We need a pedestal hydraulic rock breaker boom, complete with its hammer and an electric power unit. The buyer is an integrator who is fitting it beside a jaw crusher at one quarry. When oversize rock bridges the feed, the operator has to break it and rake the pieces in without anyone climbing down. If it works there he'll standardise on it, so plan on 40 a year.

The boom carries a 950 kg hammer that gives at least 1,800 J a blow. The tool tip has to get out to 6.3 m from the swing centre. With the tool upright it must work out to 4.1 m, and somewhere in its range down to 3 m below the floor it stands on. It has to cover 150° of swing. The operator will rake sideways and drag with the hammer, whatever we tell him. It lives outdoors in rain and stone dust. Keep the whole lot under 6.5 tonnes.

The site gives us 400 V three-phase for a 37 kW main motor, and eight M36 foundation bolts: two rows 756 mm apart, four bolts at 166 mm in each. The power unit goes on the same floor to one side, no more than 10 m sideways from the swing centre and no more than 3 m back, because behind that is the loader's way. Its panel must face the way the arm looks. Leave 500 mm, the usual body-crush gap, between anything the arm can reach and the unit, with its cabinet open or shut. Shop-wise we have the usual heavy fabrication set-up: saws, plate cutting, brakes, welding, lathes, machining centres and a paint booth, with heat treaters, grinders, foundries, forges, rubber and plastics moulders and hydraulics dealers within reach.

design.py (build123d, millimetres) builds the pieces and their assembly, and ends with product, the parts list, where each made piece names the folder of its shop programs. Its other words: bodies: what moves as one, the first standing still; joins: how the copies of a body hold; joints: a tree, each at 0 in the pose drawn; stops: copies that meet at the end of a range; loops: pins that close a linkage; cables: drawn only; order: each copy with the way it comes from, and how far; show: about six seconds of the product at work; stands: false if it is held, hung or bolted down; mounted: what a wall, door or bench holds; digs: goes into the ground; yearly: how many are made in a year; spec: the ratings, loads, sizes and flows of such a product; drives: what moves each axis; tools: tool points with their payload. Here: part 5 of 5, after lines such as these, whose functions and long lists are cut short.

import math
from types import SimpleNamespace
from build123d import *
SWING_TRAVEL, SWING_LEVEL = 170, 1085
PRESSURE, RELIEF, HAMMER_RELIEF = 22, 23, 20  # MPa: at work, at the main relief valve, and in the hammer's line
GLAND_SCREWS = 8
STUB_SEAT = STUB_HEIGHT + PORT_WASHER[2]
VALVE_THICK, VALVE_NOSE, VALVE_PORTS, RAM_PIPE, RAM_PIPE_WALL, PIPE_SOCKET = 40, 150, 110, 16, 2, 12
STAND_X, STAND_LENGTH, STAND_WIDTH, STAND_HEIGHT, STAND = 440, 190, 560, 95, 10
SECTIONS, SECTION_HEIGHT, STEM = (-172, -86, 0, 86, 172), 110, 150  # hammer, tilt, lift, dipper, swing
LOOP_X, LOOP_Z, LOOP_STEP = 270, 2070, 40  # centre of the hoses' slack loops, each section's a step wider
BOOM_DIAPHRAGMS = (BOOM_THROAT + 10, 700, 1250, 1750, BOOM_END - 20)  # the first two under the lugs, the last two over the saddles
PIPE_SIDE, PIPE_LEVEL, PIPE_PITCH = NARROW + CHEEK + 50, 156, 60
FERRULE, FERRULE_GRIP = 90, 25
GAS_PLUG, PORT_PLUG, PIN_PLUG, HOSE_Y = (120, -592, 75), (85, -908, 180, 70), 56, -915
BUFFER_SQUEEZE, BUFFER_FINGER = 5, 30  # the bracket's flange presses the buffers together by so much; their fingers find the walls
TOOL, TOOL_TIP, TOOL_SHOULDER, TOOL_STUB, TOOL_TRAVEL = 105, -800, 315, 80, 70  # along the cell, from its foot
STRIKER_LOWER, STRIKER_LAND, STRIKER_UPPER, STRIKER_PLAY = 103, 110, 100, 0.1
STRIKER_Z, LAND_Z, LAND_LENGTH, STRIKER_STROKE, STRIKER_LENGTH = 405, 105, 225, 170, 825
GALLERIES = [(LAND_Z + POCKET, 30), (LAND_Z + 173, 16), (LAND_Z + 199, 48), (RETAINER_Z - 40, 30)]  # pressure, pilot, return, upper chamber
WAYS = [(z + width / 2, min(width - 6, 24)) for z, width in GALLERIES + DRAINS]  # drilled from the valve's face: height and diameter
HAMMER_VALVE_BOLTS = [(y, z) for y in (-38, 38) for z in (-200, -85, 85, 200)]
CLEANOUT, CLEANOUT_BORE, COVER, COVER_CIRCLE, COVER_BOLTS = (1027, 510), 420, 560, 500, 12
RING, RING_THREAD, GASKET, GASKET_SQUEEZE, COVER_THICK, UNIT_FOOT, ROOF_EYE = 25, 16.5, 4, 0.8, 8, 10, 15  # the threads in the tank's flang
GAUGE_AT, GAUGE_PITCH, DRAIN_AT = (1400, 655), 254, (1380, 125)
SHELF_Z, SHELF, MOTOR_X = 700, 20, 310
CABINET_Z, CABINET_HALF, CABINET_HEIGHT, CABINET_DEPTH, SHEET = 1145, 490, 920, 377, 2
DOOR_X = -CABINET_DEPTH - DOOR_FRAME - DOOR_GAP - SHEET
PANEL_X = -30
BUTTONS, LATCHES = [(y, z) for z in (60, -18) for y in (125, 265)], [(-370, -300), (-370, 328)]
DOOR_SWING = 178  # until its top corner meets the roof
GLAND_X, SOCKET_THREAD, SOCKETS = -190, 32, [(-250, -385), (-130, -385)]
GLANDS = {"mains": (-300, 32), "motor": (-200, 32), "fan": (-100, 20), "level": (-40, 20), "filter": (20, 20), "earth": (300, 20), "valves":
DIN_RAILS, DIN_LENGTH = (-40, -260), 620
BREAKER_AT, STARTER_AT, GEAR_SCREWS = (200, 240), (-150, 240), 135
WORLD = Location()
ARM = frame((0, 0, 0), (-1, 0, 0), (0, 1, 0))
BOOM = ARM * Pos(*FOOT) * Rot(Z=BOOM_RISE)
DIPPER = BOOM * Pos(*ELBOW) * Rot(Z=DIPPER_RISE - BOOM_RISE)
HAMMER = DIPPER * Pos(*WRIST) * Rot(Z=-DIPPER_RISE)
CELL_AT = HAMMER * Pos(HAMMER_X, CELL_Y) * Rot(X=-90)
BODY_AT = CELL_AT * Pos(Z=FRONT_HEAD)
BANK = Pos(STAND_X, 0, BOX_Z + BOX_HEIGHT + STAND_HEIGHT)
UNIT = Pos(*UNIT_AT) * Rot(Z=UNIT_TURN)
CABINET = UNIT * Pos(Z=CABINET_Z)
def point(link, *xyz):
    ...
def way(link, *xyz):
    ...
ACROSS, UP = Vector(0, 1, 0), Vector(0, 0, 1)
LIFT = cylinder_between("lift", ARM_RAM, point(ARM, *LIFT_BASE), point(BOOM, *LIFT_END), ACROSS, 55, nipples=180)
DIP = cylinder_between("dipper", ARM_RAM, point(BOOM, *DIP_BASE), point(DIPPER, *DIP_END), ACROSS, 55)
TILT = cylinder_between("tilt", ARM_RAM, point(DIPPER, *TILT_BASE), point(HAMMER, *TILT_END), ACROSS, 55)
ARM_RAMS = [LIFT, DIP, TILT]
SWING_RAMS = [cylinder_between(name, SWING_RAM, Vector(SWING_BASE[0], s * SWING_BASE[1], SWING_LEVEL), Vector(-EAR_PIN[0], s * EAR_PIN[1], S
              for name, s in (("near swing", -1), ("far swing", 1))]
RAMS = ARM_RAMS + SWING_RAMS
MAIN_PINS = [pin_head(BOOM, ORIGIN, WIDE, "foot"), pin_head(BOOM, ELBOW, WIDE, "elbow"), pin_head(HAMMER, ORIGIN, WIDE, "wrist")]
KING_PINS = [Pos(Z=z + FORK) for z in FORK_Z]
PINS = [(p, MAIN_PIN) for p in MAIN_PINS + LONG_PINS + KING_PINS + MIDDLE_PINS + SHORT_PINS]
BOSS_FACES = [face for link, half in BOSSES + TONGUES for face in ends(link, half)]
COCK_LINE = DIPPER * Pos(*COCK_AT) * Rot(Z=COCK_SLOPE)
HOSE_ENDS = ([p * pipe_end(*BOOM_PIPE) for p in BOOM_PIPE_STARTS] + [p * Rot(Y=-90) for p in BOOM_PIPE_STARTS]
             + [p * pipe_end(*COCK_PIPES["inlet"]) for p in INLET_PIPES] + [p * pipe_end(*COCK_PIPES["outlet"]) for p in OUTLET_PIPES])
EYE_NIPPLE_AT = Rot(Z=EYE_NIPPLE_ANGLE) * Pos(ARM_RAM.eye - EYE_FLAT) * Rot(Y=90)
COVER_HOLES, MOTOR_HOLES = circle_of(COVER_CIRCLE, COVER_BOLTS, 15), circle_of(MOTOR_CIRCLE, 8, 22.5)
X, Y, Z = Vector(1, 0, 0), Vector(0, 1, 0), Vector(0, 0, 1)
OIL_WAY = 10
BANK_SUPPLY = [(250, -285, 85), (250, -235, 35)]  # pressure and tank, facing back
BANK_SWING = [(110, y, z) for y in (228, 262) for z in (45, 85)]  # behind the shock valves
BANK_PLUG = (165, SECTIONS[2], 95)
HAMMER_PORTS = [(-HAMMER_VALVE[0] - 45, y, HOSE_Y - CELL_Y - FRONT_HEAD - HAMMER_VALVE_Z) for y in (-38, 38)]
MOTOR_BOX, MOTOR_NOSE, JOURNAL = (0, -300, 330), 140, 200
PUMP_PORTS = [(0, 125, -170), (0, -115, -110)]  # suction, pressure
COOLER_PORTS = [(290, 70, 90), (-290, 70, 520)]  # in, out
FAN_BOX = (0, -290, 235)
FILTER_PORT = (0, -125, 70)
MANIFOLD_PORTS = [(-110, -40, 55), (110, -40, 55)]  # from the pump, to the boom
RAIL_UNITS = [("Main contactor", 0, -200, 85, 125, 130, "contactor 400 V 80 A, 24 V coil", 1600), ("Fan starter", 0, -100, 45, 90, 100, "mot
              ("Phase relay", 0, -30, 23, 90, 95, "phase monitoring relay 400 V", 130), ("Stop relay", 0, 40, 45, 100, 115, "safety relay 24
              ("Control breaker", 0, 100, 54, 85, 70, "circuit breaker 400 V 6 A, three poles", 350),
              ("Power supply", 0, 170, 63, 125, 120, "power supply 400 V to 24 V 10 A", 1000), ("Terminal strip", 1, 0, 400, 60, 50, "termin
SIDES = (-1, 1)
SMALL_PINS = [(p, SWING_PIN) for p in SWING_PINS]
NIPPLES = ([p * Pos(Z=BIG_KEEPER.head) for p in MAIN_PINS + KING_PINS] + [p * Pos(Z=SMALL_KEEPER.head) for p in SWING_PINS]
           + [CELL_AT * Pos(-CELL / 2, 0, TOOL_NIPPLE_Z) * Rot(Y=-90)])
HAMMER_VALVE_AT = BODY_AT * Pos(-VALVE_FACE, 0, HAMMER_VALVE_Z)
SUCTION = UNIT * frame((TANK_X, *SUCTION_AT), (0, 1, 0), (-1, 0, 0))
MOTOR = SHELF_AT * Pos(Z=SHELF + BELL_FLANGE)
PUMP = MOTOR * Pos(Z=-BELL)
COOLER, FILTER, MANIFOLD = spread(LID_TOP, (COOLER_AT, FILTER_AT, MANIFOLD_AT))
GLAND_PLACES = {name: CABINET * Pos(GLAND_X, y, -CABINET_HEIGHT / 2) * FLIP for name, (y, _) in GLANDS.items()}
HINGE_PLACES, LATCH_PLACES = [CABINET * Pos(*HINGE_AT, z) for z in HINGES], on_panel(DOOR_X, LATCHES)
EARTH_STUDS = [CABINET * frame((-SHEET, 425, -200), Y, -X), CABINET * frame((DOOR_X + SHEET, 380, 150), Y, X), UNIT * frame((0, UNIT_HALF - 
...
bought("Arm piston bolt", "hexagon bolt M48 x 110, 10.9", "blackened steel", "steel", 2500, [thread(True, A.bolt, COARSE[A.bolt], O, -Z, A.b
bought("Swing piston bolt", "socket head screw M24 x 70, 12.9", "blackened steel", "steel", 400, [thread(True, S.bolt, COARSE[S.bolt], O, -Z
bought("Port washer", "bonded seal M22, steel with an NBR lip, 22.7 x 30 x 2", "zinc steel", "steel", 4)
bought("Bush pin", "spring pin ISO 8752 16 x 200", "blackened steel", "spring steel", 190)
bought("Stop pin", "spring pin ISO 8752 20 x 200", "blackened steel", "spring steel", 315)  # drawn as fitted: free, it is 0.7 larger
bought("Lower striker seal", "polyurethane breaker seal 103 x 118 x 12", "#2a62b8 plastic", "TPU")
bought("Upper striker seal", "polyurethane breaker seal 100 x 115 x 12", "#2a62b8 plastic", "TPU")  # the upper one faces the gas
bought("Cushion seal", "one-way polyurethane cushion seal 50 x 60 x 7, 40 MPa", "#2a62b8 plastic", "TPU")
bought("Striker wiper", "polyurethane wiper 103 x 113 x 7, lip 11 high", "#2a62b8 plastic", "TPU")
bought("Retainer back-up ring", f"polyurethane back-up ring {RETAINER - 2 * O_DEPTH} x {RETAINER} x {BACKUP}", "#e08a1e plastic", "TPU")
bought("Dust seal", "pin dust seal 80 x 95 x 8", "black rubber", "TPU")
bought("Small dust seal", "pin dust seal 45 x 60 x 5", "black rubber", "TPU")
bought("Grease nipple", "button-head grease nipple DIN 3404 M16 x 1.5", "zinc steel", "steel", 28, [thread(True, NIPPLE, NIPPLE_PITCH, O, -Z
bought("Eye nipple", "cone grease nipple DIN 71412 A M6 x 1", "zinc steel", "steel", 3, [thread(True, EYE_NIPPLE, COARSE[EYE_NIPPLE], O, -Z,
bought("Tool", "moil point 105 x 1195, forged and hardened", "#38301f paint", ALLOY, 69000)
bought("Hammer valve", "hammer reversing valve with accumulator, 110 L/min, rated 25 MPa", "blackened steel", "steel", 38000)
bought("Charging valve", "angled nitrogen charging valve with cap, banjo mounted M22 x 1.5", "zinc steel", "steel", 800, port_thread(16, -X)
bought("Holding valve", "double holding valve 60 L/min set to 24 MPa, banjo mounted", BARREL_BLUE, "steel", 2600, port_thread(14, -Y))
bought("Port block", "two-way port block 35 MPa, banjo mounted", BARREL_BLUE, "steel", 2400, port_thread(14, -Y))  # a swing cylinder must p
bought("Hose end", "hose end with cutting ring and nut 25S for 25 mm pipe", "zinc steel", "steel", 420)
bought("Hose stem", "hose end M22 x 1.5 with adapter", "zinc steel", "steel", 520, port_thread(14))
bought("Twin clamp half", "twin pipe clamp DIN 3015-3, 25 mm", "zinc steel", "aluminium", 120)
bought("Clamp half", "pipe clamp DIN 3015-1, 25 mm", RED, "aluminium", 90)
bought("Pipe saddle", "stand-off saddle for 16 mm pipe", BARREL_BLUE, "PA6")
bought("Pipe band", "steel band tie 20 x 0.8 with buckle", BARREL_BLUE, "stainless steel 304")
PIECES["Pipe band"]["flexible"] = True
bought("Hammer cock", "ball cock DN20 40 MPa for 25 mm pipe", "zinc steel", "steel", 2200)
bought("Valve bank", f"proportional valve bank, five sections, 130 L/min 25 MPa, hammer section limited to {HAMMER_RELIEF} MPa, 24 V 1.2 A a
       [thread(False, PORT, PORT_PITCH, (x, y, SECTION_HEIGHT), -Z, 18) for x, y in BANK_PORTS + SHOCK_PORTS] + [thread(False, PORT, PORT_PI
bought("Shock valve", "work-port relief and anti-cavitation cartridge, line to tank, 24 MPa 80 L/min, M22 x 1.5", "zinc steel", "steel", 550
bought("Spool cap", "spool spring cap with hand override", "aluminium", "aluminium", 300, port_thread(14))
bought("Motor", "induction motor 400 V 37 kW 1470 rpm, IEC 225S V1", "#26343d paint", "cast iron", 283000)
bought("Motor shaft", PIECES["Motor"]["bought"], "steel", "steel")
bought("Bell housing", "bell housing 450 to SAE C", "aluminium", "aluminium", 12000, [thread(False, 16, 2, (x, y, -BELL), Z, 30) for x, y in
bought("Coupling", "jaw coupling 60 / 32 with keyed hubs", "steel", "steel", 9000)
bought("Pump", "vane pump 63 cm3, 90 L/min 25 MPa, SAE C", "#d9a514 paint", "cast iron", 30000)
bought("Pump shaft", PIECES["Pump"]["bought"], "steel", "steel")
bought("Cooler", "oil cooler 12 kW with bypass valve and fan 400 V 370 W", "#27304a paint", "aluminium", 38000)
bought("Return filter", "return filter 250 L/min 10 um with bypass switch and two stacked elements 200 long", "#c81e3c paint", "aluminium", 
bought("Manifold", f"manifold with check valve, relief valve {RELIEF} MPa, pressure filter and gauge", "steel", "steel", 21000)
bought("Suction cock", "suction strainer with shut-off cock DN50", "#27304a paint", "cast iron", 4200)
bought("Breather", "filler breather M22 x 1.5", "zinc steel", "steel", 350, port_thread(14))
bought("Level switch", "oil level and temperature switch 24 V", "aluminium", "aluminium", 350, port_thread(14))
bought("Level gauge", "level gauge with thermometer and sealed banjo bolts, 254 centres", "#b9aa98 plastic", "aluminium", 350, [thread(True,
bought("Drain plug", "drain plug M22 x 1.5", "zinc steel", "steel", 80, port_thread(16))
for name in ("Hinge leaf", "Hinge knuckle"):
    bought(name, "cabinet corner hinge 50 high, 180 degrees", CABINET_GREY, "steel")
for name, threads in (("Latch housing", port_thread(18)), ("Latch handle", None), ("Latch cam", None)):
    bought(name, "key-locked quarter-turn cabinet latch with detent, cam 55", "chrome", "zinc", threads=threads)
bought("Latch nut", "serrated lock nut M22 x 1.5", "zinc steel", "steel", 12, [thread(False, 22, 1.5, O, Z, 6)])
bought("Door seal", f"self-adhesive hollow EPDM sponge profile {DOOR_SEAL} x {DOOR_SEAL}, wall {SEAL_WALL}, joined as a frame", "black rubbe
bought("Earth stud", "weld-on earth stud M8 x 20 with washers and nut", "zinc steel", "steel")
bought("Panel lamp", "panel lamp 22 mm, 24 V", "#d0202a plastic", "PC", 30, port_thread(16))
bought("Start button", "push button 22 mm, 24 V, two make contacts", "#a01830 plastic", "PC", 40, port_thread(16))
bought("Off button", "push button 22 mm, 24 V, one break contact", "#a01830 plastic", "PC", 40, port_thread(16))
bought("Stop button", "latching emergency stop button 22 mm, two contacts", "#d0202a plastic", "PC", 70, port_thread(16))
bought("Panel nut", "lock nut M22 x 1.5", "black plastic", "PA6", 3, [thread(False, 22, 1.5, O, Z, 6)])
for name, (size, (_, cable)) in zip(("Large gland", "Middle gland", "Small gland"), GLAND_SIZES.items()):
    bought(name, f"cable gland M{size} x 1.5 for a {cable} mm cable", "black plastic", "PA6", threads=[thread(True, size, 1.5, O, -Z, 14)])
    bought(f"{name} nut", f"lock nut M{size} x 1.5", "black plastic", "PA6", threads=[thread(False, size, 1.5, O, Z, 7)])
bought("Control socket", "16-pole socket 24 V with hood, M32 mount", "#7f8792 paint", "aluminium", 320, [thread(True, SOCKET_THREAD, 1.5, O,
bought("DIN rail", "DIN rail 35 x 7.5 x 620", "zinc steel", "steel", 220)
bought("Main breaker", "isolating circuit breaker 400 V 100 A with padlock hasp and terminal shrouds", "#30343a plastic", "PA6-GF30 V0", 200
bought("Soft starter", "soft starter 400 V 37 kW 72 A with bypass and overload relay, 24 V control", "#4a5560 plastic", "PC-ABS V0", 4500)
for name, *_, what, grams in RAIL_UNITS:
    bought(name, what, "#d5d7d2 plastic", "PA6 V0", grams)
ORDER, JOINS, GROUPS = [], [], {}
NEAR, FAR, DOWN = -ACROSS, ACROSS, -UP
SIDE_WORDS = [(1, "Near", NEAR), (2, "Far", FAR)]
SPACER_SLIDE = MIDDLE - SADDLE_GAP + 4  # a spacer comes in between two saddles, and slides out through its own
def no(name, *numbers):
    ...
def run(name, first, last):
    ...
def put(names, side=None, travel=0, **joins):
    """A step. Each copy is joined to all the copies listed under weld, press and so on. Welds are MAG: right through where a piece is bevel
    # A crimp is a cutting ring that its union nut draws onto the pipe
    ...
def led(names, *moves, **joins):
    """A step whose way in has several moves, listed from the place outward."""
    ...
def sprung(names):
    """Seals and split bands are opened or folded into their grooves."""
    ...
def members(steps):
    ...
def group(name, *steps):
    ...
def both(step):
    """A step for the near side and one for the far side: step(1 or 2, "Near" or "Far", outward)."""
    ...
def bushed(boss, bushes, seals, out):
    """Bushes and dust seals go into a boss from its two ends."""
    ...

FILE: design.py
def pinned(kind, number, k, small=False):
    """A pin with its keeper and bolts, and its nipple if it has one; k counts the keepers."""
    before = {"Main pin": 0, "King pin": len(MAIN_PINS), "Swing pin": len(MAIN_PINS + KING_PINS)}
    place = (SMALL_PINS if small else PINS)[k - 1][0]
    out, keeper = way(place, 0, 0, 1), "Small keeper" if small else "Keeper"
    slid = led(no(keeper, k), way(place, 1, 0, 0) * 7, out * (600 if k < 3 else 60)) if small else put(no(keeper, k), way(place, 1, 0, 0), 15)
    return [put(no(kind, number), out, 150 if small else 230 if kind == "King pin" else 450), slid,
            put(no(keeper + " washer", 2 * k - 1, 2 * k), out, 40), put(no(keeper + " bolt", 2 * k - 1, 2 * k), out, 40),
            *([put(no("Grease nipple", before[kind] + number), out, 20)] if kind in before else [])]


def eye_fitted(r, size, n):
    """The nth eye of its size is bored after welding, and takes its bush and dust seals."""
    place, one = r.eyes[(n - 1) % 2], no(f"{size} eye", n)
    top, (seal, before) = way(place, 0, 0, 1), ("Dust seal", len(BOSS_FACES)) if size == "Arm" else ("Small dust seal", 0)
    return [put(no(f"{size} eye bush", n), top, 120, press=one), put(no(seal, before + 2 * n - 1), -top, 30, press=one), put(no(seal, before + 2 * n), top, 30, press=one)]


def cylinder(r, size, k, serial):
    """Builds the kth cylinder of its size, and lists what moves with its rod."""
    one = lambda piece, number=k: no(f"{size} {piece}", number)
    out, port, length = way(r.barrel, 0, 0, 1), way(r.barrel, 0, 1, 0), r.size.rod_length + 100
    cushion = [put(group(f"{r.name} cushion", put(no("Cushion bush", k)), sprung(no("Cushion seal", k))), out, length)] if r.size.cushion else []
    nipples = [put(no("Eye nipple", 2 * k - 1 + n), way(e * EYE_NIPPLE_AT, 0, 0, 1), 20) for n, e in enumerate(r.eyes) if size == "Arm"]
    saddles = [put(no("Pipe saddle", k), out, r.size.pipe / 2 + 20)] if size == "Arm" else []
    bands = [{**put(no("Pipe band", k), tie=one("barrel") + no("Pipe saddle", k)), "in_place": "wound"}] if size == "Arm" else []
    screws = run(f"{size} gland screw", GLAND_SCREWS * (k - 1) + 1, GLAND_SCREWS * k)
    glands = group(f"{r.name} gland", put(one("gland")), *[sprung(one(seal)) for seal in ("rod guide", "rod seal", "wiper", "back-up ring", "O-ring")])
    pistons = group(f"{r.name} piston", put(one("piston")), *[sprung(one(seal)) for seal in ("piston guide", "piston seal", "piston O-ring")])
    rods = group(f"{r.name} rod", put(one("rod")), put(one("eye", 2 * k), out, 100, weld=one("rod")), *eye_fitted(r, size, 2 * k),
                 put(glands, -out, length), put(pistons, -out, 120), put(one("piston bolt"), -out, 120))
    pipes = group(f"{r.name} pipework", put(one("ram pipe")), *saddles, put(no("Holding valve" if size == "Arm" else "Port block", k), -out, 40, crimp=one("ram pipe")),
                  put(one("banjo"), out, 40, crimp=one("ram pipe")))
    whole = group(f"{r.name} cylinder", put(one("barrel")), put(one("cap"), -out, 50, weld=one("barrel")), put(one("head ring"), out, 50, weld=one("barrel")),
                  put(no("Port stub", serial), port, 30, weld=one("cap" if r.size.cushion else "barrel")), put(one("eye", 2 * k - 1), -out, 50, weld=one("cap")),
                  *eye_fitted(r, size, 2 * k - 1), *cushion, put(rods, out, length),
                  *[led(half, out * (r.size.screw_length + 2), side * 150) for half, side in ((screws[:GLAND_SCREWS // 2], port), (screws[GLAND_SCREWS // 2:], -port))],
                  put(no("Port washer", 2 * serial - 1, 2 * serial), port, 30), put(pipes, port, 60), *bands, *nipples)
    r.moving = [name for name in GROUPS[rods[0]] if name not in GROUPS[glands[0]]] + members(nipples[1:])
    r.fixed = [name for name in GROUPS[whole[0]] if name not in r.moving]
    r.by = one("barrel") + one("piston")
    return whole


def boom_line(k, side, out):
    """The two pipes of one side of the boom with their ends, in their clamps."""
    along, pipes = way(BOOM, 1, 0, 0), (2 * k - 1, 2 * k)
    steps = [put(no("Twin clamp half", 2 * k - 1, 2 * k + 3), out, 100)]
    for n in pipes:
        pipe = no("Boom pipe", n)
        steps.append(put(group(f"boom pipe {n}", put(pipe), put(no("Hose end", n), way(HOSE_ENDS[n - 1], 0, 0, 1), 40, crimp=pipe), put(no("Hose end", n + 4), along, 40, crimp=pipe)), out, 100))
    JOINS.extend([half, pipe, "clamp"] for half in no("Twin clamp half", 2 * k, 2 * k + 4) for pipe in no("Boom pipe", *pipes))
    return steps + [put(no("Twin clamp half", 2 * k, 2 * k + 4), out, 100), put(no("Clamp bolt", k, k + 2), out, 60)]


def cock_line(k, side, out):
    along, cock, inlet, outlet = way(COCK_LINE, 1, 0, 0), no("Hammer cock", k), no("Inlet pipe", k), no("Outlet pipe", k)
    line = group(f"{side.lower()} cock", put(cock), put(inlet, -along, 40, crimp=cock), put(outlet, along, 40, crimp=cock),
                 put(no("Hose end", 8 + k), way(HOSE_ENDS[7 + k], 0, 0, 1), 40, crimp=inlet), put(no("Hose end", 10 + k), way(HOSE_ENDS[9 + k], 0, 0, 1), 40, crimp=outlet))
    return [put(no("Clamp half", 2 * k - 1, 2 * k + 3), out, 100), put(line, out, 100), put(no("Clamp half", 2 * k), out, 100, clamp=inlet),
            put(no("Clamp half", 2 * k + 4), out, 100, clamp=outlet), put(no("Clamp bolt", 2 * k + 3, 2 * k + 4, 2 * k + 7, 2 * k + 8), out, 60)]


def flat(lists):
    return [item for items in lists for item in items]


beams = no("Bed beam", 1, 2)
plinth = group("plinth", put(beams), put(no("Bed cross", 1, 2), UP, 400, weld=beams),
               *both(lambda k, side, out: put(no("Anchor bar", k), out, 100, weld=no("Bed beam", k))),
               *both(lambda k, side, out: put(run("Bed rib", 5 * k - 4, 5 * k), out, 100, weld=no("Bed beam", k) + no("Anchor bar", k))), put(no("Plinth sole"), UP, 100, weld=beams + no("Bed cross", 1, 2)),
               put(no("Plinth side", 1, 2), UP, 100, weld=no("Plinth sole")),
               put(no("Plinth end", 1, 2), UP, 250, weld=no("Plinth sole") + no("Plinth side", 1, 2)), put(no("Plinth top"), UP, 100, weld=no("Plinth side", 1, 2) + no("Plinth end", 1, 2)))

front, walls = no("Pedestal front"), no("Pedestal side", 1, 2)
lugs = group("pedestal front", put(front), put(run("Swing lug", 1, 4), -X, 400, weld=front))  # welded from both faces, and ground flush at the plate's edges
JOINS += [[one, "Base plate-1", "weld"] for one in front + no("Swing lug")]
pedestal = group("pedestal", put(no("Base plate")), put(lugs, UP, 100), put(walls, X, 100, weld=no("Base plate") + front),
                 put(no("Pedestal rib", 1, 2), X, 800, weld=front + walls), put(no("Pedestal deck"), UP, 150, weld=front + walls),
                 put(group("pedestal rear", put(no("Pedestal rear")), put(no("Anchor plate", 1, 2), -X, 100, weld=no("Pedestal rear"))), X, 200),
                 put(no("Valve stand"), UP, 150, weld=no("Pedestal deck")),
                 put(no("Hose rest"), UP, 100, weld=front), put(no("Swing stop", 1, 2), -X, 400, weld=front))
JOINS += [["Pedestal rear-1", other, "weld"] for other in walls + no("Base plate")] + [[one, wall, "weld"] for one in no("Anchor plate", 1, 2) for wall in walls]

sides = no("Post side", 1, 2)
diaphragms = no("Post diaphragm", 1, 2)
post = group("post", put(sides[1:]), put(diaphragms, NEAR, 250, weld=sides[1:]), put(no("Post back"), NEAR, 250, weld=sides[1:] + diaphragms),
             *[put(no("Post pad", k), NEAR, 250, weld=sides[1:] + no("Post diaphragm", k)) for k in (1, 2)],
             put(sides[:1], NEAR, 100, weld=diaphragms + no("Post back") + no("Post pad", 1, 2)),  # through the open front
             put(no("Post front"), -X, 100, weld=sides + diaphragms),  # through the open ends
             put(no("Post lid", 1), DOWN, 150, weld=sides), put(no("Post lid", 2), UP, 150, weld=sides), put(no("Pivot boss", 1), NEAR, 350, weld=sides),
             *[put(no("Tongue", k), X, 100, weld=no("Post pad", k)) for k in (1, 2)],
             *both(lambda k, side, out: put(no(f"{side} lift lug"), out, 100, weld=no("Post side", k))),
             put(no("Post saddle", 1, 2), -X, 200, weld=no("Post front")),
             *both(lambda k, side, out: led(no("Middle spacer", k), out * -SPACER_SLIDE, X * -250, weld=no(f"{side} lift lug") + no("Post saddle", k))),
             *both(lambda k, side, out: put(no("Ear", 2 * k - 1, 2 * k), out, 100, weld=no("Post side", k))),
             *bushed(no("Pivot boss", 1), (1, 2), (1, 2), NEAR), *bushed(no("Tongue", 1), (7,), (7, 8), UP), *bushed(no("Tongue", 2), (8,), (9, 10), UP))

sides, back = no("Boom side", 1, 2), way(BOOM, 0, 1, 0)
boom = group("boom", put(no("Boom bottom")), *both(lambda k, side, out: put(no("Boom side", k), out, 100, weld=no("Boom bottom"))),
             *both(lambda k, side, out: put(no("Backing bar", k), back, 300, weld=no("Boom side", k))), put(run("Boom diaphragm", 2, len(BOOM_DIAPHRAGMS)), back, 300, weld=sides + no("Boom bottom")),
             *both(lambda k, side, out: put(no("Backing bar", k + 2), back, 100, weld=no("Boom side", k))),
             put(no("Boom top"), back, 100, weld=sides + no("Boom diaphragm", 2, len(BOOM_DIAPHRAGMS))),  # through the open ends
             put(no("Boom diaphragm", 1), way(BOOM, -1, 0, 0), 300, weld=sides + no("Boom bottom") + no("Boom top")),
             *both(lambda k, side, out: put(no(f"{side} foot cheek") + no(f"{side} head cheek"), out, 100, weld=no("Boom side", k))),
             put(no("Saddle", 1, 2), -back, 250, weld=no("Boom bottom")),
             *both(lambda k, side, out: put(no("Long spacer", k), -back, 200, weld=no(f"{side} head cheek") + no("Saddle", k))),
             put(no("Near boom lug") + no("Far boom lug") + run("Clamp tab", 1, 4), back, 100, weld=no("Boom top")),
             *both(lambda k, side, out: put(no("Short spacer", k), back, 200, weld=no(f"{side} boom lug"))), *flat(both(boom_line)))

sides, back = no("Dipper side", 1, 2), way(DIPPER, 0, 1, 0)
dipper = group("dipper", put(no("Dipper bottom")), *both(lambda k, side, out: put(no("Dipper side", k), out, 100, weld=no("Dipper bottom"))),
               put(no("Deep diaphragm") + no("Shallow diaphragm"), back, 450, weld=sides), put(no("Wrist boss"), NEAR, 300, weld=sides),
               put(no("Dipper top"), back, 150, weld=sides + no("Deep diaphragm")), put(no("Heel plate"), way(DIPPER, -1, -0.02, 0), 250, weld=sides + no("Dipper top")),
               put(no("Dipper pad") + no("Tilt saddle", 1, 2), back, 100, weld=no("Dipper top")), put(no("Heel saddle", 1, 2), way(DIPPER, -1, 0, 0), 100, weld=no("Heel plate")),
               put(no("Belly plate"), -back, 100, weld=no("Dipper bottom")),
               *both(lambda k, side, out: put(no(f"{side} heel cheek") + no("Clamp pad", k, k + 2), out, 100, weld=no("Dipper side", k))),
               put(no("Pivot boss", 2), NEAR, 350, weld=no("Near heel cheek") + no("Far heel cheek")),
               *[led(no("Middle spacer", k + n), out * -SPACER_SLIDE, back * 300, weld=no(f"{side} heel cheek") + no(name, k))
                 for n, name in ((2, "Heel saddle"), (4, "Tilt saddle")) for k, side, out in SIDE_WORDS],
               *bushed(no("Pivot boss", 2), (3, 4), (3, 4), NEAR), *bushed(no("Wrist boss"), (5, 6), (5, 6), NEAR), *flat(both(cock_line)))

deck, horns = no("Bracket flange"), no("Near horn") + no("Far horn")
bracket = group("bracket", put(deck), put(horns, UP, 100, weld=deck), put(no("Horn web"), -X, 400, weld=horns),
                *both(lambda k, side, out: put(no("Short spacer", k + 2), UP, 200, weld=no(f"{side} horn"))),
                *both(lambda k, side, out: put(no("Bracket gusset", k), out, 200, weld=deck + no(f"{side} horn"))),
                *both(lambda k, side, out: put(no("Wrist cheek", k), out, 200, weld=deck + no("Bracket gusset", k))),
                *both(lambda k, side, out: put(no(f"{side} wrist ring"), out, 100, weld=no("Wrist cheek", k))))

head = no("Front head")
retainer = group("retainer", put(no("Seal retainer")), sprung(no("Upper striker seal", 1, 2)), sprung(no("Retainer back-up ring")), sprung(no("Retainer O-ring", 1, 2, 3)))
valve = group("hammer valve", put(no("Hammer valve")), put(run("Port O-ring", 1, len(WAYS)), -X, 20))
body = group("hammer body", put(no("Hammer body")), sprung(no("Lower striker seal", 1, 2) + no("Striker wiper")))
cell = group("cell", put(head), put(no("Upper tool bush"), DOWN, 450, press=head), put(no("Lower tool bush"), DOWN, 200, press=head), put(no("Bush pin", 1, 2), NEAR, 250, press=head),
             put(body, UP, 100), put(no("Striker"), UP, 850),
             put(retainer, UP, 250), put(no("Back head"), UP, 100), put(run("Through bolt", 1, 4), UP, 1100), put(run("Through nut", 1, 4), UP, 60),
             put(valve, X, 100), put(run("Hammer valve screw", 1, len(HAMMER_VALVE_BOLTS)), X, 130), put(no("Port washer", 11), X, 30), put(no("Charging valve") + no("Grease nipple", len(NIPPLES)), X, 50))
sides, skin, flange = no("Case side", 1, 2), no("Case front") + no("Case back"), no("Case flange")
hammer = group("hammer", put(sides[1:]), put(skin, NEAR, 100, weld=sides[1:]), put(sides[:1], NEAR, 100, weld=skin),
               put(flange, UP, 100, weld=sides + skin), put(no("Case foot"), DOWN, 100, weld=sides + skin),
               *both(lambda k, side, out: put(no("Side wear plate", k), out, 100, weld=no("Case side", k) + no("Case foot"))),
               *both(lambda k, side, out: put(no("Side gusset", k) + no("Long gusset", k), out, 150, weld=no("Case side", k) + flange)),
               put(no("Front wear plate"), -X, 100, weld=no("Case front") + no("Case foot")), put(no("Front gusset", 1, 2), -X, 150, weld=no("Case front") + flange),
               *[put(no(name, k), UP, 1750) for name in ("Lower buffer", "Lower guide") for k in (1, 2)], put(cell, UP, 1700),
               *[put(no(name, k), UP, 120) for name in ("Upper guide", "Upper buffer") for k in (1, 2)],
               put(no("Tool"), DOWN, 500), put(no("Stop pin", 2), NEAR, 300, press=head), put(no("Tool pin", 1, 2), X, 300), put(no("Stop pin", 1), NEAR, 300, press=head),
               *both(lambda k, side, out: put(no("Gas plug", k) + no("Port plug", k) + no("Pin plug", k, k + 2), out, 50, press=no("Case side", k))))

UX, UY = way(UNIT, 1, 0, 0), way(UNIT, 0, 1, 0)
floor, long_walls, end_walls = no("Tank floor"), no("Tank near wall") + no("Tank far wall"), no("Tank front") + no("Tank rear")
lid = group("tank lid", put(no("Tank lid")), put(no("Down pipe", 1, 2), DOWN, 50, weld=no("Tank lid")), put(no("Port stub", 7, 8), UP, 50, weld=no("Tank lid")))
tank = group("tank", put(floor), put(no("Tank baffle"), UP, 100, weld=floor), put(no("Tank front"), -UX, 100, weld=floor),
             put(no("Tank rear"), UX, 100, weld=floor), put(long_walls[:1], -UY, 100, weld=floor + end_walls), put(long_walls[1:], UY, 100, weld=floor + end_walls + no("Tank baffle")),
             put(lid, UP, 550), put(no("Cleanout ring") + no("Port stub", 6), -UY, 50, weld=long_walls[:1]),
             put(no("Suction flange"), -UX, 50, weld=no("Tank front")))
JOINS += [["Tank floor-1", other, "weld"] for other in no("Skid rail", 1, 2) + no("Skid cross", 2, 3)] + [["Tank lid-1", wall, "weld"] for wall in long_walls + end_walls]
cock = group("suction cock", put(no("Suction cock")), put(no("Flange O-ring", 1), UX, 220))
return_filter = group("return filter", put(no("Return filter")), put(no("Flange O-ring", 2), DOWN, 20))
manifold = group("manifold", put(no("Manifold")), put(no("Port O-ring", len(WAYS) + 1), DOWN, 20))
shell = no("Cabinet shell")
cabinet = group("cabinet", put(shell), put(no("Mounting panel"), -UX, 450, weld=shell), put(no("Cabinet top"), UP, 50, weld=shell), put(no("Cabinet floor"), DOWN, 50, weld=shell),
                put(no("Earth stud", 1), -UX, 400, weld=shell), put(no("Door frame"), -UX, 50, weld=shell + no("Cabinet top") + no("Cabinet floor")),
                put(no("DIN rail", 1, 2) + no("Main breaker") + no("Soft starter"), -UX, 450), put(run("Tapping screw", 1, 8), -UX, 450),
                *[put(no(name), -UX, 450, snap=no("DIN rail", rail + 1)) for name, rail, *_ in RAIL_UNITS],
                put(no("Large gland", 1, 2) + no("Middle gland") + run("Small gland", 1, 4), DOWN, 50),
                led(no("Large gland nut", 1, 2) + no("Middle gland nut") + run("Small gland nut", 1, 4), UP * 80, UX * -300),
                put(no("Control socket", 1, 2), UY, 50), led(no("Large gland nut", 3, 4), UY * -100, UP * 30, UX * -350))
door = group("door", put(no("Cabinet door")), put(no("Earth stud", 2), UX, 50, weld=no("Cabinet door")), put(no("Door seal"), UX, 50, glue=no("Cabinet door")),
             put(no("Panel lamp") + no("Stop button") + no("Start button") + no("Off button"), -UX, 80), *[put(no("Latch housing", k) + no("Latch handle", k), -UX, 80) for k in (1, 2)],
             put(run("Panel nut", 1, 4) + no("Latch nut", 1, 2), UX, 80), put(no("Latch cam", 1, 2), UX, 50))
hinges = [group(f"hinge {k}", put(no("Hinge leaf", k) + no("Hinge knuckle", k))) for k in (1, 2)]
unit_sides = ((1, -UY), (2, UY))
rafters = run("Rafter", 1, 4)
roof = group("roof", put(no("Ridge rail")), *[put(no("Rafter", k, k + 2), out, 100, weld=no("Ridge rail")) for k, out in unit_sides],
             *[put(no("Roof cleat", k), DOWN, 100, weld=no("Rafter", k)) for k in range(1, 5)], put(no("Roof"), UP, 500, weld=rafters), put(no("Roof eye", 1, 2), UP, 100, weld=no("Roof")))
roof_bolts = {k: (2 * k - 1, 2 * k, 2 * k + 3, 2 * k + 4) for k in (1, 2)}
unit = group("power unit", put(no("Skid rail", 1, 2)), *[put(no("Skid cap", k + n), UX * s, 50, weld=no("Skid rail", k)) for n, s in ((0, -1), (2, 1)) for k in (1, 2)],
             put(run("Skid cross", 1, 3), UP, 150, weld=no("Skid rail", 1, 2)), put(tank, UP, 100),
             *[put(no("Front post", k), UP, 100, weld=no("Skid rail", k)) for k, out in unit_sides],
             *[put(no("Crush sleeve", 2 * k - 1, 2 * k), -UX, 100, weld=no("Front post", k)) for k, out in unit_sides],
             *[put(no("Shelf leg", k), -UX, 100, weld=no("Skid cross", 1) + no("Front post", k)) for k, out in unit_sides], put(no("Earth stud", 3), -UX, 50, weld=no("Shelf leg", 2)),
             *[put(no("Shelf rail", k), out, 100, weld=no("Front post", k) + no("Tank front")) for k, out in unit_sides],
             put(no("Motor shelf"), UP, 950, weld=no("Shelf rail", 1, 2) + no("Shelf leg", 1, 2)), put(no("Rear post", 1, 2), UX, 100, weld=no("Tank rear")),
             *[put(no("Eave rail", k), out, 100, weld=no("Front post", k) + no("Rear post", k)) for k, out in unit_sides],
             *[put(no("Crush sleeve", 2 * k + n, 2 * k + n + 1), out, 100, weld=no(name, k)) for n, name in ((3, "Front post"), (7, "Rear post")) for k, out in unit_sides],
             put(no("Level gauge"), -UY, 50),
             *[led(no("Gauge nut", k), UY * 50, UX * (CLEANOUT[0] - GAUGE_AT[0]) + UP * (CLEANOUT[1] - GAUGE_AT[1] - s * GAUGE_PITCH / 2), UY * -200) for k, s in enumerate(SIDES, 1)],
             put(no("Cleanout gasket") + no("Port washer", 12), -UY, 50), put(no("Port washer", 13, 14), UP, 30), put(no("Cleanout cover") + no("Drain plug"), -UY, 50), put(run("Cover bolt", 1, COVER_BOLTS), -UY, 50),
             led(cock, UX * -220, UY * 400), led(run("Unit bolt", 1, 4), UX * -140, UY * 400),
             put(no("Cooler"), -UY, 700), led(return_filter, UP * 60, UY * 300), led(no("Unit bolt", 5, 7, 9, 11), UP * 30, UY * -850), led(no("Unit bolt", 6, 8, 10, 12), UP * 30, UY * 550),
             led(no("Level switch"), UP * 340, UY * 400), led(no("Breather"), UP * 20, UY * 300), led(manifold, UP * 10, UY * -500), led(no("Manifold screw", 1, 2), UP * 290, UY * -400),
             put(no("Bell housing"), UP, 1200), put(no("Motor") + no("Motor shaft"), UP, 1050), put(no("Coupling"), DOWN, 700, press=no("Motor shaft")),
             put(run("Motor bolt", 1, 8), DOWN, 100), *[led(no("Motor nut", k), UP * 28, way(MOTOR, x, y, 0) * 70) for k, (x, y) in enumerate(MOTOR_HOLES, 1)],
             put(no("Pump") + no("Pump shaft"), DOWN, 600), put(no("Pump bolt", 1, 2), DOWN, 100),
             put(cabinet, -UX, 500), *[led(no("Cabinet bolt", 2 * k - 1, 2 * k), UX * 75, out * 100) for k, out in unit_sides],
             *[led(no("Cabinet nut", 2 * k - 1, 2 * k), UX * -250, out * -100, UX * -250) for k, out in unit_sides],
             led(door, UY * 22 + DOWN * 20, UX * -200), *[put(hinge, UY - UX, 100) for hinge in hinges], put(run("Tapping screw", 9, 12), UY, 50), put(run("Tapping screw", 13, 16), -UX, 50),
             put(roof, UP, 500), *[led(no("Roof bolt", *roof_bolts[k]), out * -80, UX * 100 + DOWN * 100, out * 300) for k, out in unit_sides],
             *[put(no("Roof nut", *roof_bolts[k]), out, 30) for k, out in unit_sides])
JOINS.append(["Pump shaft-1", "Coupling-1", "press"])  # each hub goes onto its own shaft first, and the jaws then slide into the spider

lift_ram, dip_ram, tilt_ram = [cylinder(r, "Arm", k, k) for k, r in enumerate(ARM_RAMS, 1)]
swing_rams = [cylinder(r, "Swing", k, k + 3) for k, r in enumerate(SWING_RAMS, 1)]
ON_FRAME = pinned("King pin", 1, 5) + pinned("King pin", 2, 6)
ON_POST = [pinned("Swing pin", 3, 3, True) + pinned("Swing pin", 4, 4, True), pinned("Middle pin", 1, 7)]
ON_BOOM = [pinned("Main pin", 1, 1) + pinned("Long pin", 1, 4), pinned("Short pin", 1, 10), pinned("Main pin", 2, 2)]
ON_DIPPER = [pinned("Middle pin", 2, 8), pinned("Middle pin", 3, 9)]
ON_BRACKET = pinned("Main pin", 3, 3) + pinned("Short pin", 2, 11)
ORDER += [put(plinth), put(pedestal, UP, 200), put(run("Base washer", 1, 8), UP, 900), put(run("Base bolt", 1, 8), UP, 900),
          *[led(ram, inward * 60, X * -1100) for ram, inward in zip(swing_rams, (FAR, NEAR))], *pinned("Swing pin", 1, 1, True), *pinned("Swing pin", 2, 2, True),
          put(post, -X, 400), put(run("Thrust washer", 7, 10), NEAR, 250), *ON_FRAME, *ON_POST[0],
          put(lift_ram, way(LIFT.barrel, 0, 0, 1), 400), *ON_POST[1], put(boom, way(BOOM, 0, 1, 0), 600), put(no("Thrust washer", 1, 2), X + UP, 200), *ON_BOOM[0],
          put(dip_ram, way(BOOM, 0, 1, 0), 400), *ON_BOOM[1], put(dipper, way(DIPPER, -0.5, 1, 0), 600), put(no("Thrust washer", 3, 4), -X, 250), *ON_BOOM[2], *ON_DIPPER[0],
          put(tilt_ram, way(DIPPER, 0, 1, 0), 400), *ON_DIPPER[1], put(bracket, -X, 400), put(no("Thrust washer", 5, 6), UP, 250), *ON_BRACKET,
          led(hammer, DOWN * (BUFFER_SQUEEZE + 1), X * -800), put(run("Flange bolt", 1, 10), UP, 120), put(run("Flange nut", 1, 10), DOWN, 60),
          put(no("Valve bank"), UP, 200), put(run("Bank bolt", 1, 4), UP, 200), put(run("Spool cap", 1, 5), -X, 40), put(run("Hose stem", 1, 8) + no("Shock valve", 1, 2), UP, 50), put(unit, FAR, 500)]

# ================================================================ bodies, joints and drives
BODIES = {"frame": GROUPS["@plinth"] + GROUPS["@pedestal"],
          "post": GROUPS["@post"] + members(flat(ON_POST)) + no("Thrust washer", 1, 2, 7, 8, 9, 10),
          "boom": GROUPS["@boom"] + members(flat(ON_BOOM)),
          "dipper": GROUPS["@dipper"] + members(flat(ON_DIPPER)) + run("Thrust washer", 3, 6),
          "hammer": GROUPS["@bracket"] + members(ON_BRACKET) + run("Flange bolt", 1, 10) + run("Flange nut", 1, 10) + [name for name in GROUPS["@hammer"] if name not in ("Striker-1", "Tool-1")],
          "striker": no("Striker"), "tool": no("Tool"), "pump rotor": no("Motor shaft") + no("Coupling") + no("Pump shaft"),
          **{f"latch {k}": no("Latch handle", k) + no("Latch cam", k) for k in (1, 2)}}
BODIES["door"] = [name for name in GROUPS["@door"] if name not in BODIES["latch 1"] + BODIES["latch 2"]] + no("Hinge knuckle", 1, 2) + run("Tapping screw", 13, 16)
JOINTS, LOOPS, STOPS = [], [], []


def joint(name, kind, on, moves, at, axis, limits=None, **more):
    JOINTS.append({"name": name, "type": kind, "on": on, "moves": moves, "at": list(at), "axis": list(axis), **({"range": limits} if limits else {}), **more})


def stops(name, *meetings):
    STOPS.extend({"joint": name, "at": at, "between": [one, other]} for at, one, other in meetings)


def arms_of(r, axis):
    return (r.base - axis).length, (r.end - axis).length


def angle_of(r, axis, length):
    a, b = arms_of(r, axis)
    return math.degrees(math.acos((a * a + b * b - length * length) / (2 * a * b)))


def travel_of(r, axis, sense):
    """Whole degrees that a link turns from here to the cylinder's two ends."""
    return sorted(math.trunc(sense * (angle_of(r, axis, length) - angle_of(r, axis, r.length))) for length in (r.size.closed, r.size.closed + r.stroke))


def strokes(**degrees):
    """How far each rod moves to raise its link by so many degrees."""
    moves = {}
    for name, angle in degrees.items():
        r, axis, sense = AXES[name]
        a, b = arms_of(r, axis)
        moves[f"{name} rod"] = round(math.sqrt(a * a + b * b - 2 * a * b * math.cos(math.radians(angle_of(r, axis, r.length) + sense * angle))) - r.length)
    return moves


def drive(r, pushing, litres):
    """Force the way that lifts, and speed at its valve's flow. An arm cylinder's holding valve is its brake."""
    area = math.pi / 4 * (r.size.bore ** 2 - (not pushing) * r.size.rod ** 2)
    return {"joint": f"{r.name} rod", "by": r.by, "rated": round(PRESSURE * area, -3), "peak": round(RELIEF * area, -3), "speed": round(litres * 1e6 / 60 / area), "brake": r in ARM_RAMS}


# Each arm axis: its cylinder, a point on it, and +1 if the link rises as the rod comes out.
AXES = {"lift": (LIFT, BOOM.position, 1), "dipper": (DIP, DIPPER.position, -1), "tilt": (TILT, HAMMER.position, -1)}
joint("swing", "hinge", "frame", "post", (0, 0, SWING_LEVEL), UP, [-SWING_TRAVEL / 2, SWING_TRAVEL / 2])
for name, on, moves in (("lift", "post", "boom"), ("dipper", "boom", "dipper"), ("tilt", "dipper", "hammer")):
    joint(name, "hinge", on, moves, AXES[name][1], ACROSS, travel_of(*AXES[name]))

joint("blow", "slide", "hammer", "striker", BODY_AT.position, UP, [0, STRIKER_STROKE], holds_by="load")  # oil lifts it, gas and oil drive it down
joint("tool", "slide", "hammer", "tool", CELL_AT.position, UP, [0, TOOL_TRAVEL], after={"blow": STRIKER_STROKE}, holds_by="load")
joint("pump", "hinge", "frame", "pump rotor", MOTOR.position, UP)
joint("door", "hinge", "frame", "door", HINGE_PLACES[0].position, DOWN, [0, DOOR_SWING], after={"latch 1": 90, "latch 2": 90}, holds_by=["Latch cam-1", "Door frame-1"])
for k, place in enumerate(LATCH_PLACES, 1):
    joint(f"latch {k}", "hinge", "door", f"latch {k}", place.position, -UX, [0, 90], holds_by=no("Latch housing", k) + no("Latch handle", k))
stops("swing", (-SWING_TRAVEL / 2, "Post side-2", "Swing stop-2"), (SWING_TRAVEL / 2, "Post side-1", "Swing stop-1"))
stops("door", (DOOR_SWING, "Cabinet door-1", "Roof-1"))
stops("blow", (0, "Striker-1", "Hammer body-1"), (STRIKER_STROKE, "Striker-1", "Seal retainer-1"))
stops("tool", (0, "Tool-1", "Tool pin-1"), (TOOL_TRAVEL, "Tool-1", "Upper tool bush-1"))
for k, (r, (carrier, driven)) in enumerate(zip(RAMS, [("post", "boom"), ("boom", "dipper"), ("dipper", "hammer"), ("frame", "post"), ("frame", "post")]), 1):
    BODIES[f"{r.name} barrel"], BODIES[f"{r.name} rod"] = r.fixed, r.moving
    limits = [round(-r.out, 2), round(r.stroke - r.out, 2)] if r.name in AXES else None
    joint(f"{r.name} barrel", "hinge", carrier, f"{r.name} barrel", r.base, r.pin_way)
    joint(f"{r.name} rod", "slide", f"{r.name} barrel", f"{r.name} rod", r.base, (r.end - r.base).normalized(), limits)
    LOOPS.append({"between": [f"{r.name} rod", driven], "at": list(r.end), "axis": list(r.pin_way)})
    if limits:
        stops(f"{r.name} rod", (limits[0], f"Arm piston-{k}", f"Arm cap-{k}"), (limits[1], f"Arm piston-{k}", f"Arm gland-{k}"))
# As drawn these give 57, 208, 119 and 87 kN m at the four axes. The swing cylinders are cross-connected and share 11 L/min: one pulls while the other pushes.
# As in all such twin swings, one passes dead centre: at 60 degrees they give 31 kN m, at the stop 8 toward it and 16 away from it, against 2 of friction.
# The pair is one axis on one spool, and is listed by the near cylinder with its share of the oil
DRIVES = [drive(SWING_RAMS[0], True, 6.3), drive(LIFT, True, 60), drive(DIP, False, 36), drive(TILT, False, 24),
          {"joint": "pump", "by": no("Motor") + no("Motor shaft"), "rated": 240, "peak": 600, "speed": 1470 * 6}]

# ================================================================ hoses and cables
CABLES = []


def via(body, link, *points):
    return [[body, list(point(link, *p))] for p in points]


def leaving(body, link, at, toward):
    return [[body, list(point(link, *at)), list(way(link, *toward))]]


def entering(body, link, at, outward):
    return leaving(body, link, at, -Vector(outward))


def hose(d, *stretches, finish="black rubber"):
    CABLES.append({"d": d, "finish": finish, "through": flat(stretches)})


def spigot(r, s):
    """The near (s = -1) or far port of a cylinder's holding valve."""
    return entering(f"{r.name} barrel", r.valve, (-65 * s, VALVE_THICK / 2, VALVE_PORTS), X * -s)


def slack_loop(section, s, down):
    """Up from a stem of the valve bank, in an arch over the hose rest, and down to the post at y = down.

    The boom draws the arch out as it goes down: at the end of lift and swing each hose still has a sixth of its length to spare.
    """
    x, y, centre = STAND_X + 35 * s, SECTIONS[section], LOOP_X - LOOP_STEP * section
    arch = [(centre + (x - centre) * math.cos(math.radians(a)), y + (down - y) * (a / 180) ** 2, LOOP_Z + (x - centre) * math.sin(math.radians(a))) for a in range(0, 181, 45)]
    return leaving("frame", BANK, (35 * s, y, SECTION_HEIGHT + STEM), Z) + via("frame", WORLD, *arch[:3]) + via("post", WORLD, *arch[3:])


TIP = (0, 0, FERRULE)
for k, s in enumerate(SIDES):
    for n in (0, 1):  # hammer and tilt lines, from the valve bank to the boom's pipes
        hose(25 - 7 * n, slack_loop(n, s, PIPE_SIDE * s), via("post", WORLD, (45 - 55 * n - 20 * s, PIPE_SIDE * s, 1770 + 75 * n)), via("boom", HOSE_ENDS[2 * k + n], (0, 0, FERRULE + 90)),
             entering("boom", HOSE_ENDS[2 * k + n], TIP, Z))
    hose(25, leaving("boom", HOSE_ENDS[4 + 2 * k], TIP, Z), via("boom", BOOM, (2250, 120, 205 * s)), via("dipper", DIPPER, (30, 95, 245 * s), (215, -60, 225 * s), (390, -175, 200 * s)),
         entering("dipper", HOSE_ENDS[8 + k], TIP, Z))
    hose(25, leaving("dipper", HOSE_ENDS[10 + k], TIP, Z), via("dipper", DIPPER, (1280 + 25 * s, -215, 170 * s), (1170 + 20 * s, -530, 165 * s)),
         via("hammer", HAMMER, (-770, -830, 120 * s), (-640, -1015, 85 * s), (-450, -1040, 60 * s), (-230, -975, 42 * s), (-40, HOSE_Y, 38 * s)),
         entering("hammer", HAMMER_VALVE_AT, HAMMER_PORTS[1 - k], -X), finish="#9a9ea6 plastic")
    over_barrel = [(430, 560, -180), (425, 700, -95), (435, 700, 20)] if s < 0 else [(425, 400, 245)]
    hose(18, leaving("boom", HOSE_ENDS[5 + 2 * k], TIP, Z), via("boom", BOOM, (2230, 175, 190 * s)), via("dipper", DIPPER, (-10, 205, 225 * s), (230, 110, 200 * s), (380, 140, 205 * s), (450, 280, (205 + 20 * s) * s), *over_barrel),
         spigot(TILT, s))
    under_boom = [(760, 1420, -225), (610, 1320, -120), (590, 1270, -15)] if s < 0 else [(785, 1375, 245), (855, 1185, 255), (815, 1100, 190)]
    hose(18, slack_loop(2, s, 200 * s), via("post", WORLD, (-30 - 30 * s, 225 * s, 1760), (-220 - 20 * s, 235 * s, 1670)), via("boom", ARM, (440, 1725, 240 * s), (630, 1780, 235 * s), (775, 1640, 235 * s)),
         via("post", ARM, *under_boom), spigot(LIFT, s))
    to_valve = [(330, 330, -30), (450, 440, -30), (600, 480, -20)] if s < 0 else [(330, 290, 190), (470, 260, 230), (625, 225, 245)]
    hose(18, slack_loop(3, s, 10 + 50 * s), via("post", WORLD, (-95 - 35 * s, 10 + 50 * s, 1945), (-195 - 15 * s, 20 + 60 * s, 1845 + 10 * s)), via("boom", BOOM, *to_valve), spigot(DIP, s))
for (x, y, z), r, s in zip(BANK_SWING, [SWING_RAMS[1], SWING_RAMS[0], SWING_RAMS[1], SWING_RAMS[0]], (-1, 1, 1, -1)):
    side = point(r.valve, -150 * s, 90, VALVE_PORTS)
    hose(16, leaving("frame", BANK, (x, y, z), X), via("frame", WORLD, (670 + z, y, 1500 + z), (side.X + z / 2, (side.Y * 3 + y) / 4, 1390), tuple(side)), spigot(r, s))

# Oil: tank, strainer, pump, manifold, valve bank, cooler, return filter, tank. 90 L/min at 22 MPa takes the motor's 37 kW.
# Pressure, return and the valves' cable run side by side to the pedestal's back
hose(54, leaving("frame", SUCTION, (0, 0, RING + 100), Z), entering("frame", PUMP, PUMP_PORTS[0], Y))
hose(30, leaving("frame", PUMP, PUMP_PORTS[1], -Y), via("frame", UNIT, (340, -290, 450), (380, -320, SHELF_Z), (450, -290, 880)), entering("frame", MANIFOLD, MANIFOLD_PORTS[0], -X))
hose(30, leaving("frame", MANIFOLD, MANIFOLD_PORTS[1], X), via("frame", UNIT, (1000, -330, 915), (1300, -350, 905), (1560, -340, 890), (1660, -340, 600), (1700, -380, 200), (1700, -620, 18), (1660, -1100, 18)),
     via("frame", WORLD, (1350, 1600, 18), (1250, 900, 18), (1250, 350, 220), (1180, -20, 760), (1075, -300, 1130), (1040, -455, 1330), (930, -480, 1450), (830, -400, 1590)), entering("frame", BANK, BANK_SUPPLY[0], X))
hose(34, leaving("frame", BANK, BANK_SUPPLY[1], X), via("frame", WORLD, (900, -210, 1570), (1070, -130, 1480), (1120, -20, 1200), (1190, 130, 760), (1200, 430, 220), (1190, 900, 20), (1280, 1600, 20)),
     via("frame", UNIT, (1590, -1100, 20), (1620, -330, 20), (1670, -80, 220), (1690, -40, 750)), entering("frame", COOLER, COOLER_PORTS[0], X))
hose(34, leaving("frame", COOLER, COOLER_PORTS[1], -X), via("frame", UNIT, (760, -30, 1280), (720, 20, 1060)), entering("frame", FILTER, FILTER_PORT, -Y))


# Rails: 400 V three-phase, 80 A, from the site's own lockable isolator through the main breaker (100 A), behind a door that only a key opens.
#   Motor, 37 kW, 70 A: main contactor, soft starter with overload; 4 x 16 mm2.
#   Cooler fan, 370 W, 1 A: fan starter with its own breaker; 4 x 1.5 mm2.
#   Power supply and phase relay: control breaker (6 A).
#   Earth: the site's core ends on the terminal strip, which bonds motor, fan, cabinet, door and frame, each by a lead of its own.
# 24 V, 10 A, from the power supply through the stop relay and the terminal strip's fuses.
#   Five valve modules, 1.2 A each: the joystick box, which is left out, on socket 1; 16-core to the valve bank.
#   Main contactor's coil, 0.3 A: the start button pulls it in and its own contact holds it. In series lie the off button, the soft starter's overload contact,
#     the level and temperature switch, the filter bypass switch, the phase relay and the crusher interlock (socket 2).
#   Soft starter, 0.5 A: a six-core lead brings its supply and its run signal from the main contactor's second contact, and takes back its overload contact.
#   Fan starter's coil, 0.2 A, and the lamp: the same contact of the main contactor, so that the fan runs with the pump; a two-core lead each.
#   The stop button on the door, and the one at the operator's hand on the joystick box (socket 1), are in series on both channels of the stop relay.
#     It drops the main contactor and the valves' 24 V until both are released and the start button's second contact resets it.
def through_gland(name):
    """Down and out of the cabinet."""
    return flat(leaving("frame", GLAND_PLACES[name], (0, 0, z), Z) for z in (-30, 50))


def terminal(y, z, up, depth=30):
    return leaving("frame", CABINET, (PANEL_X - depth, y, z), Z * up)


def rail_terminal(name, up, along=0):
    _, rail, y, _, height, *_ = next(u for u in RAIL_UNITS if u[0] == name)
    return terminal(y + along, DIN_RAILS[rail] + up * height / 2, up, 22)


def into(stretch):
    return [[body, at, [-v for v in toward]] for body, at, toward in reversed(stretch)]


def inside(*points):
    return via("frame", CABINET, *points)


GEAR_END = GEAR_SCREWS - 15
hose(22, terminal(BREAKER_AT[0], BREAKER_AT[1] + GEAR_END, 1, 50), inside((-150, 180, 435), (-260, 50, 380), (-280, -280, 0)), through_gland("mains"), via("frame", UNIT, (-170, -300, 450), (-40, -250, 250), (120, -100, 130), (250, 200, 135), (300, 400, 140), (310, 540, 120), (320, 750, 12)))
hose(16, terminal(BREAKER_AT[0] - 25, BREAKER_AT[1] - GEAR_END, -1, 60), inside((-110, 60, 68), (-110, -120, 72)), into(rail_terminal("Main contactor", 1)))
hose(16, rail_terminal("Main contactor", -1), inside((-60, -270, -165), (-70, -335, -50), (-90, -320, 330), (-100, -230, 425)), into(terminal(STARTER_AT[0], STARTER_AT[1] + GEAR_END, 1, 80)))
hose(22, terminal(STARTER_AT[0], STARTER_AT[1] - GEAR_END, -1, 160), through_gland("motor"), via("frame", UNIT, (-110, -220, 530), (100, -280, 520), (250, -325, 640), (280, -315, 800)),
     entering("frame", MOTOR, MOTOR_BOX, -Z))
hose(9, rail_terminal("Fan starter", -1), inside((-130, -100, -190), (GLAND_X, -100, -300)), through_gland("fan"), via("frame", UNIT, (-100, -150, 570), (100, -300, 570), (440, -350, 620), (490, -350, 800), (700, -390, 930), (1120, -400, 950)),
     entering("frame", COOLER, (FAN_BOX[0], FAN_BOX[1], FAN_BOX[2] - 30), -Z))
for name, y, end in (("level", -6, entering("frame", LID_PORTS[1], (0, 0, STUB_SEAT + 60), Z)), ("filter", 6, entering("frame", FILTER, (0, 105, 70), Y))):
    beyond = [(600, -80, 1000), (800, 100, 1060)] if y < 0 else [(570, -60, 1000), (580, 380, 1000), (640, 500, 960)]
    hose(9, rail_terminal("Terminal strip", -1, GLANDS[name][0]), through_gland(name),
         via("frame", UNIT, (-110, -80 + y, 550), (60, -260 + y, 600), (400, -290 + y, 600), (490 + 2 * y, -290, 760), *beyond), end)
hose(14, rail_terminal("Terminal strip", -1, 100), through_gland("valves"), via("frame", UNIT, (-150, 130, 480), (-30, 240, 250), (110, 370, 150), (200, 520, 120), (500, 620, 10), (1500, 600, 10), (1820, 200, 10), (1730, -1100, 10)),
     via("frame", WORLD, (1420, 1600, 10), (1320, 950, 10), (1270, 480, 220), (1150, 250, 900), (1080, 120, 1450), (900, 40, 1650)), entering("frame", BANK, BANK_PLUG, X))
hose(8, terminal(BREAKER_AT[0] + 25, BREAKER_AT[1] - GEAR_END, -1, 30), inside((-56, 165, 65)), into(rail_terminal("Control breaker", 1, 10)))
hose(6, rail_terminal("Control breaker", -1, 5), inside((-52, 130, -135)), into(rail_terminal("Power supply", -1, -15)))
hose(6, rail_terminal("Control breaker", -1, -15), inside((-70, 30, -150)), into(rail_terminal("Phase relay", -1, 7)))
hose(8, rail_terminal("Power supply", 1, -20), inside((-52, 100, 50)), into(rail_terminal("Stop relay", 1, 10)))
hose(8, terminal(BREAKER_AT[0] - 35, BREAKER_AT[1] - GEAR_END, -1, 20), inside((-50, 40, 85)), into(rail_terminal("Fan starter", 1)))
for name in ("Stop relay", "Phase relay", "Power supply"):
    hose(6, rail_terminal(name, -1), into(rail_terminal("Terminal strip", 1, next(u[2] for u in RAIL_UNITS if u[0] == name))))
hose(6, rail_terminal("Main contactor", -1, 30), into(rail_terminal("Terminal strip", 1, -170)))
hose(6, rail_terminal("Fan starter", -1, 15), into(rail_terminal("Terminal strip", 1, -85)))
hose(8, terminal(STARTER_AT[0] + 20, STARTER_AT[1] - GEAR_END, -1, 150), inside((-185, -138, -20), (-150, -138, -140)), into(rail_terminal("Terminal strip", 1, -138)))
for k, (y, z) in enumerate(BUTTONS):
    hose(6, leaving("door", CABINET, (DOOR_X + 50, y, z), X), via("door", CABINET, (-320, y + 60, z + 10), (-345, 385 - 8 * k, z - 40)),  # down along the hinge, in a loop
         inside((-310, 380 - 8 * k, -340), (-200, 300, -330), (-130, 240 + 10 * k, -170)), into(rail_terminal("Terminal strip", 1, 70 + 20 * k)))
EARTH = "#9db52a plastic"
LUGS = [entering(body, place, (0, 0, 20), Z) for body, place in zip(("frame", "door", "frame"), EARTH_STUDS)]
hose(6, rail_terminal("Terminal strip", 1, 190), inside((-80, 260, -150), (-100, 380, -185)), LUGS[0], finish=EARTH)
hose(6, into(LUGS[0]), inside((-120, 420, -240), (-240, 400, -330), (-320, 410, -300)), via("door", CABINET, (-335, 400, 60)), LUGS[1], finish=EARTH)
hose(9, rail_terminal("Terminal strip", -1, 125), inside((-140, 220, -365)), through_gland("earth"), via("frame", UNIT, (-150, 330, 520)), LUGS[2], finish=EARTH)
for k, (x, z) in enumerate(SOCKETS):
    hose(10, leaving("frame", CABINET, (x, CABINET_HALF + 50, z - 32), -Z), via("frame", UNIT, (x + 40, 590, 480), (x + 140, 700, 180), (x + 260, 880, 8)), finish="#c9ccd0 plastic")
    hose(12, leaving("frame", CABINET, (x, CABINET_HALF - 14, z), -Y), inside((x / 2 - 30, 290, z)), into(rail_terminal("Terminal strip", -1, 150 + 35 * k)))


def flow(start, end, bore, pressure=PRESSURE):
    return {"of": "oil", "bar": 10 * pressure, "in": list(start), "out": list(end), "bore": bore}


# From each holding valve's two ports to the two sides of the piston, and from the hammer's pressure port to its lower chamber.
FLOWS = [flow(point(r.valve, 60 * s, VALVE_THICK / 2, VALVE_PORTS), point(r.barrel, 0, -(r.size.bore + r.size.rod) / 4, z), OIL_WAY - 2)
         for r in RAMS for s, z in ((-1, r.size.floor + r.out / 2), (1, r.size.face - r.size.gland - 20))]
FLOWS.append(flow(point(HAMMER_VALVE_AT, *HAMMER_PORTS[0]) - X * 5, point(BODY_AT, STRIKER_LAND / 2 + 5, 0, GALLERIES[0][0] + GALLERIES[0][1] / 2), OIL_WAY - 2, HAMMER_RELIEF))

BLOW = [{"move": {"blow": STRIKER_STROKE, "tool": 40}, "seconds": 0.25}, {"move": {"blow": 0, "tool": 0}, "seconds": 0.1}]
product = {
    "name": "Pedestal hydraulic rock breaker boom",
    "yearly": 40,
    "pieces": PIECES, "bodies": BODIES, "joins": JOINS, "joints": JOINTS, "stops": STOPS, "loops": LOOPS, "drives": DRIVES, "cables": CABLES, "order": ORDER,
    "tools": [{"on": "Tool-1", "at": list(point(CELL_AT, 0, 0, TOOL_TIP)), "payload_kg": 950}],
    "stands": False, "mounted": no("Bed beam", 1, 2) + no("Skid rail", 1, 2), "digs": ["Tool-1"],
    "show": [{"move": strokes(lift=16, dipper=10, tilt=-10), "seconds": 1.1}, {"move": {"swing": 40}, "seconds": 1.1},
             {"move": strokes(lift=12, dipper=-22, tilt=10), "seconds": 1}, *BLOW * 3,
             {"move": strokes(lift=2, dipper=14, tilt=32), "seconds": 1.1}, {"move": strokes(lift=18, dipper=-30, tilt=-6), "seconds": 1.2},
             {"move": {"swing": 0, **strokes(lift=0, dipper=0, tilt=0)}, "seconds": 1.1}],
    "spec": {"grams": 5900000, "volts": 400, "watts": 37000, "flows": FLOWS,
             # The arm cylinders see the setting of their holding valves, the swing cylinders their cushions' peak; the tank is vented, and bears only its head of oil.
             "loads": [{"in": "Arm barrel-1", "bar": 240}, {"in": "Swing barrel-1", "bar": 350}, {"in": "Cleanout cover-1", "bar": 0.1}]},
}
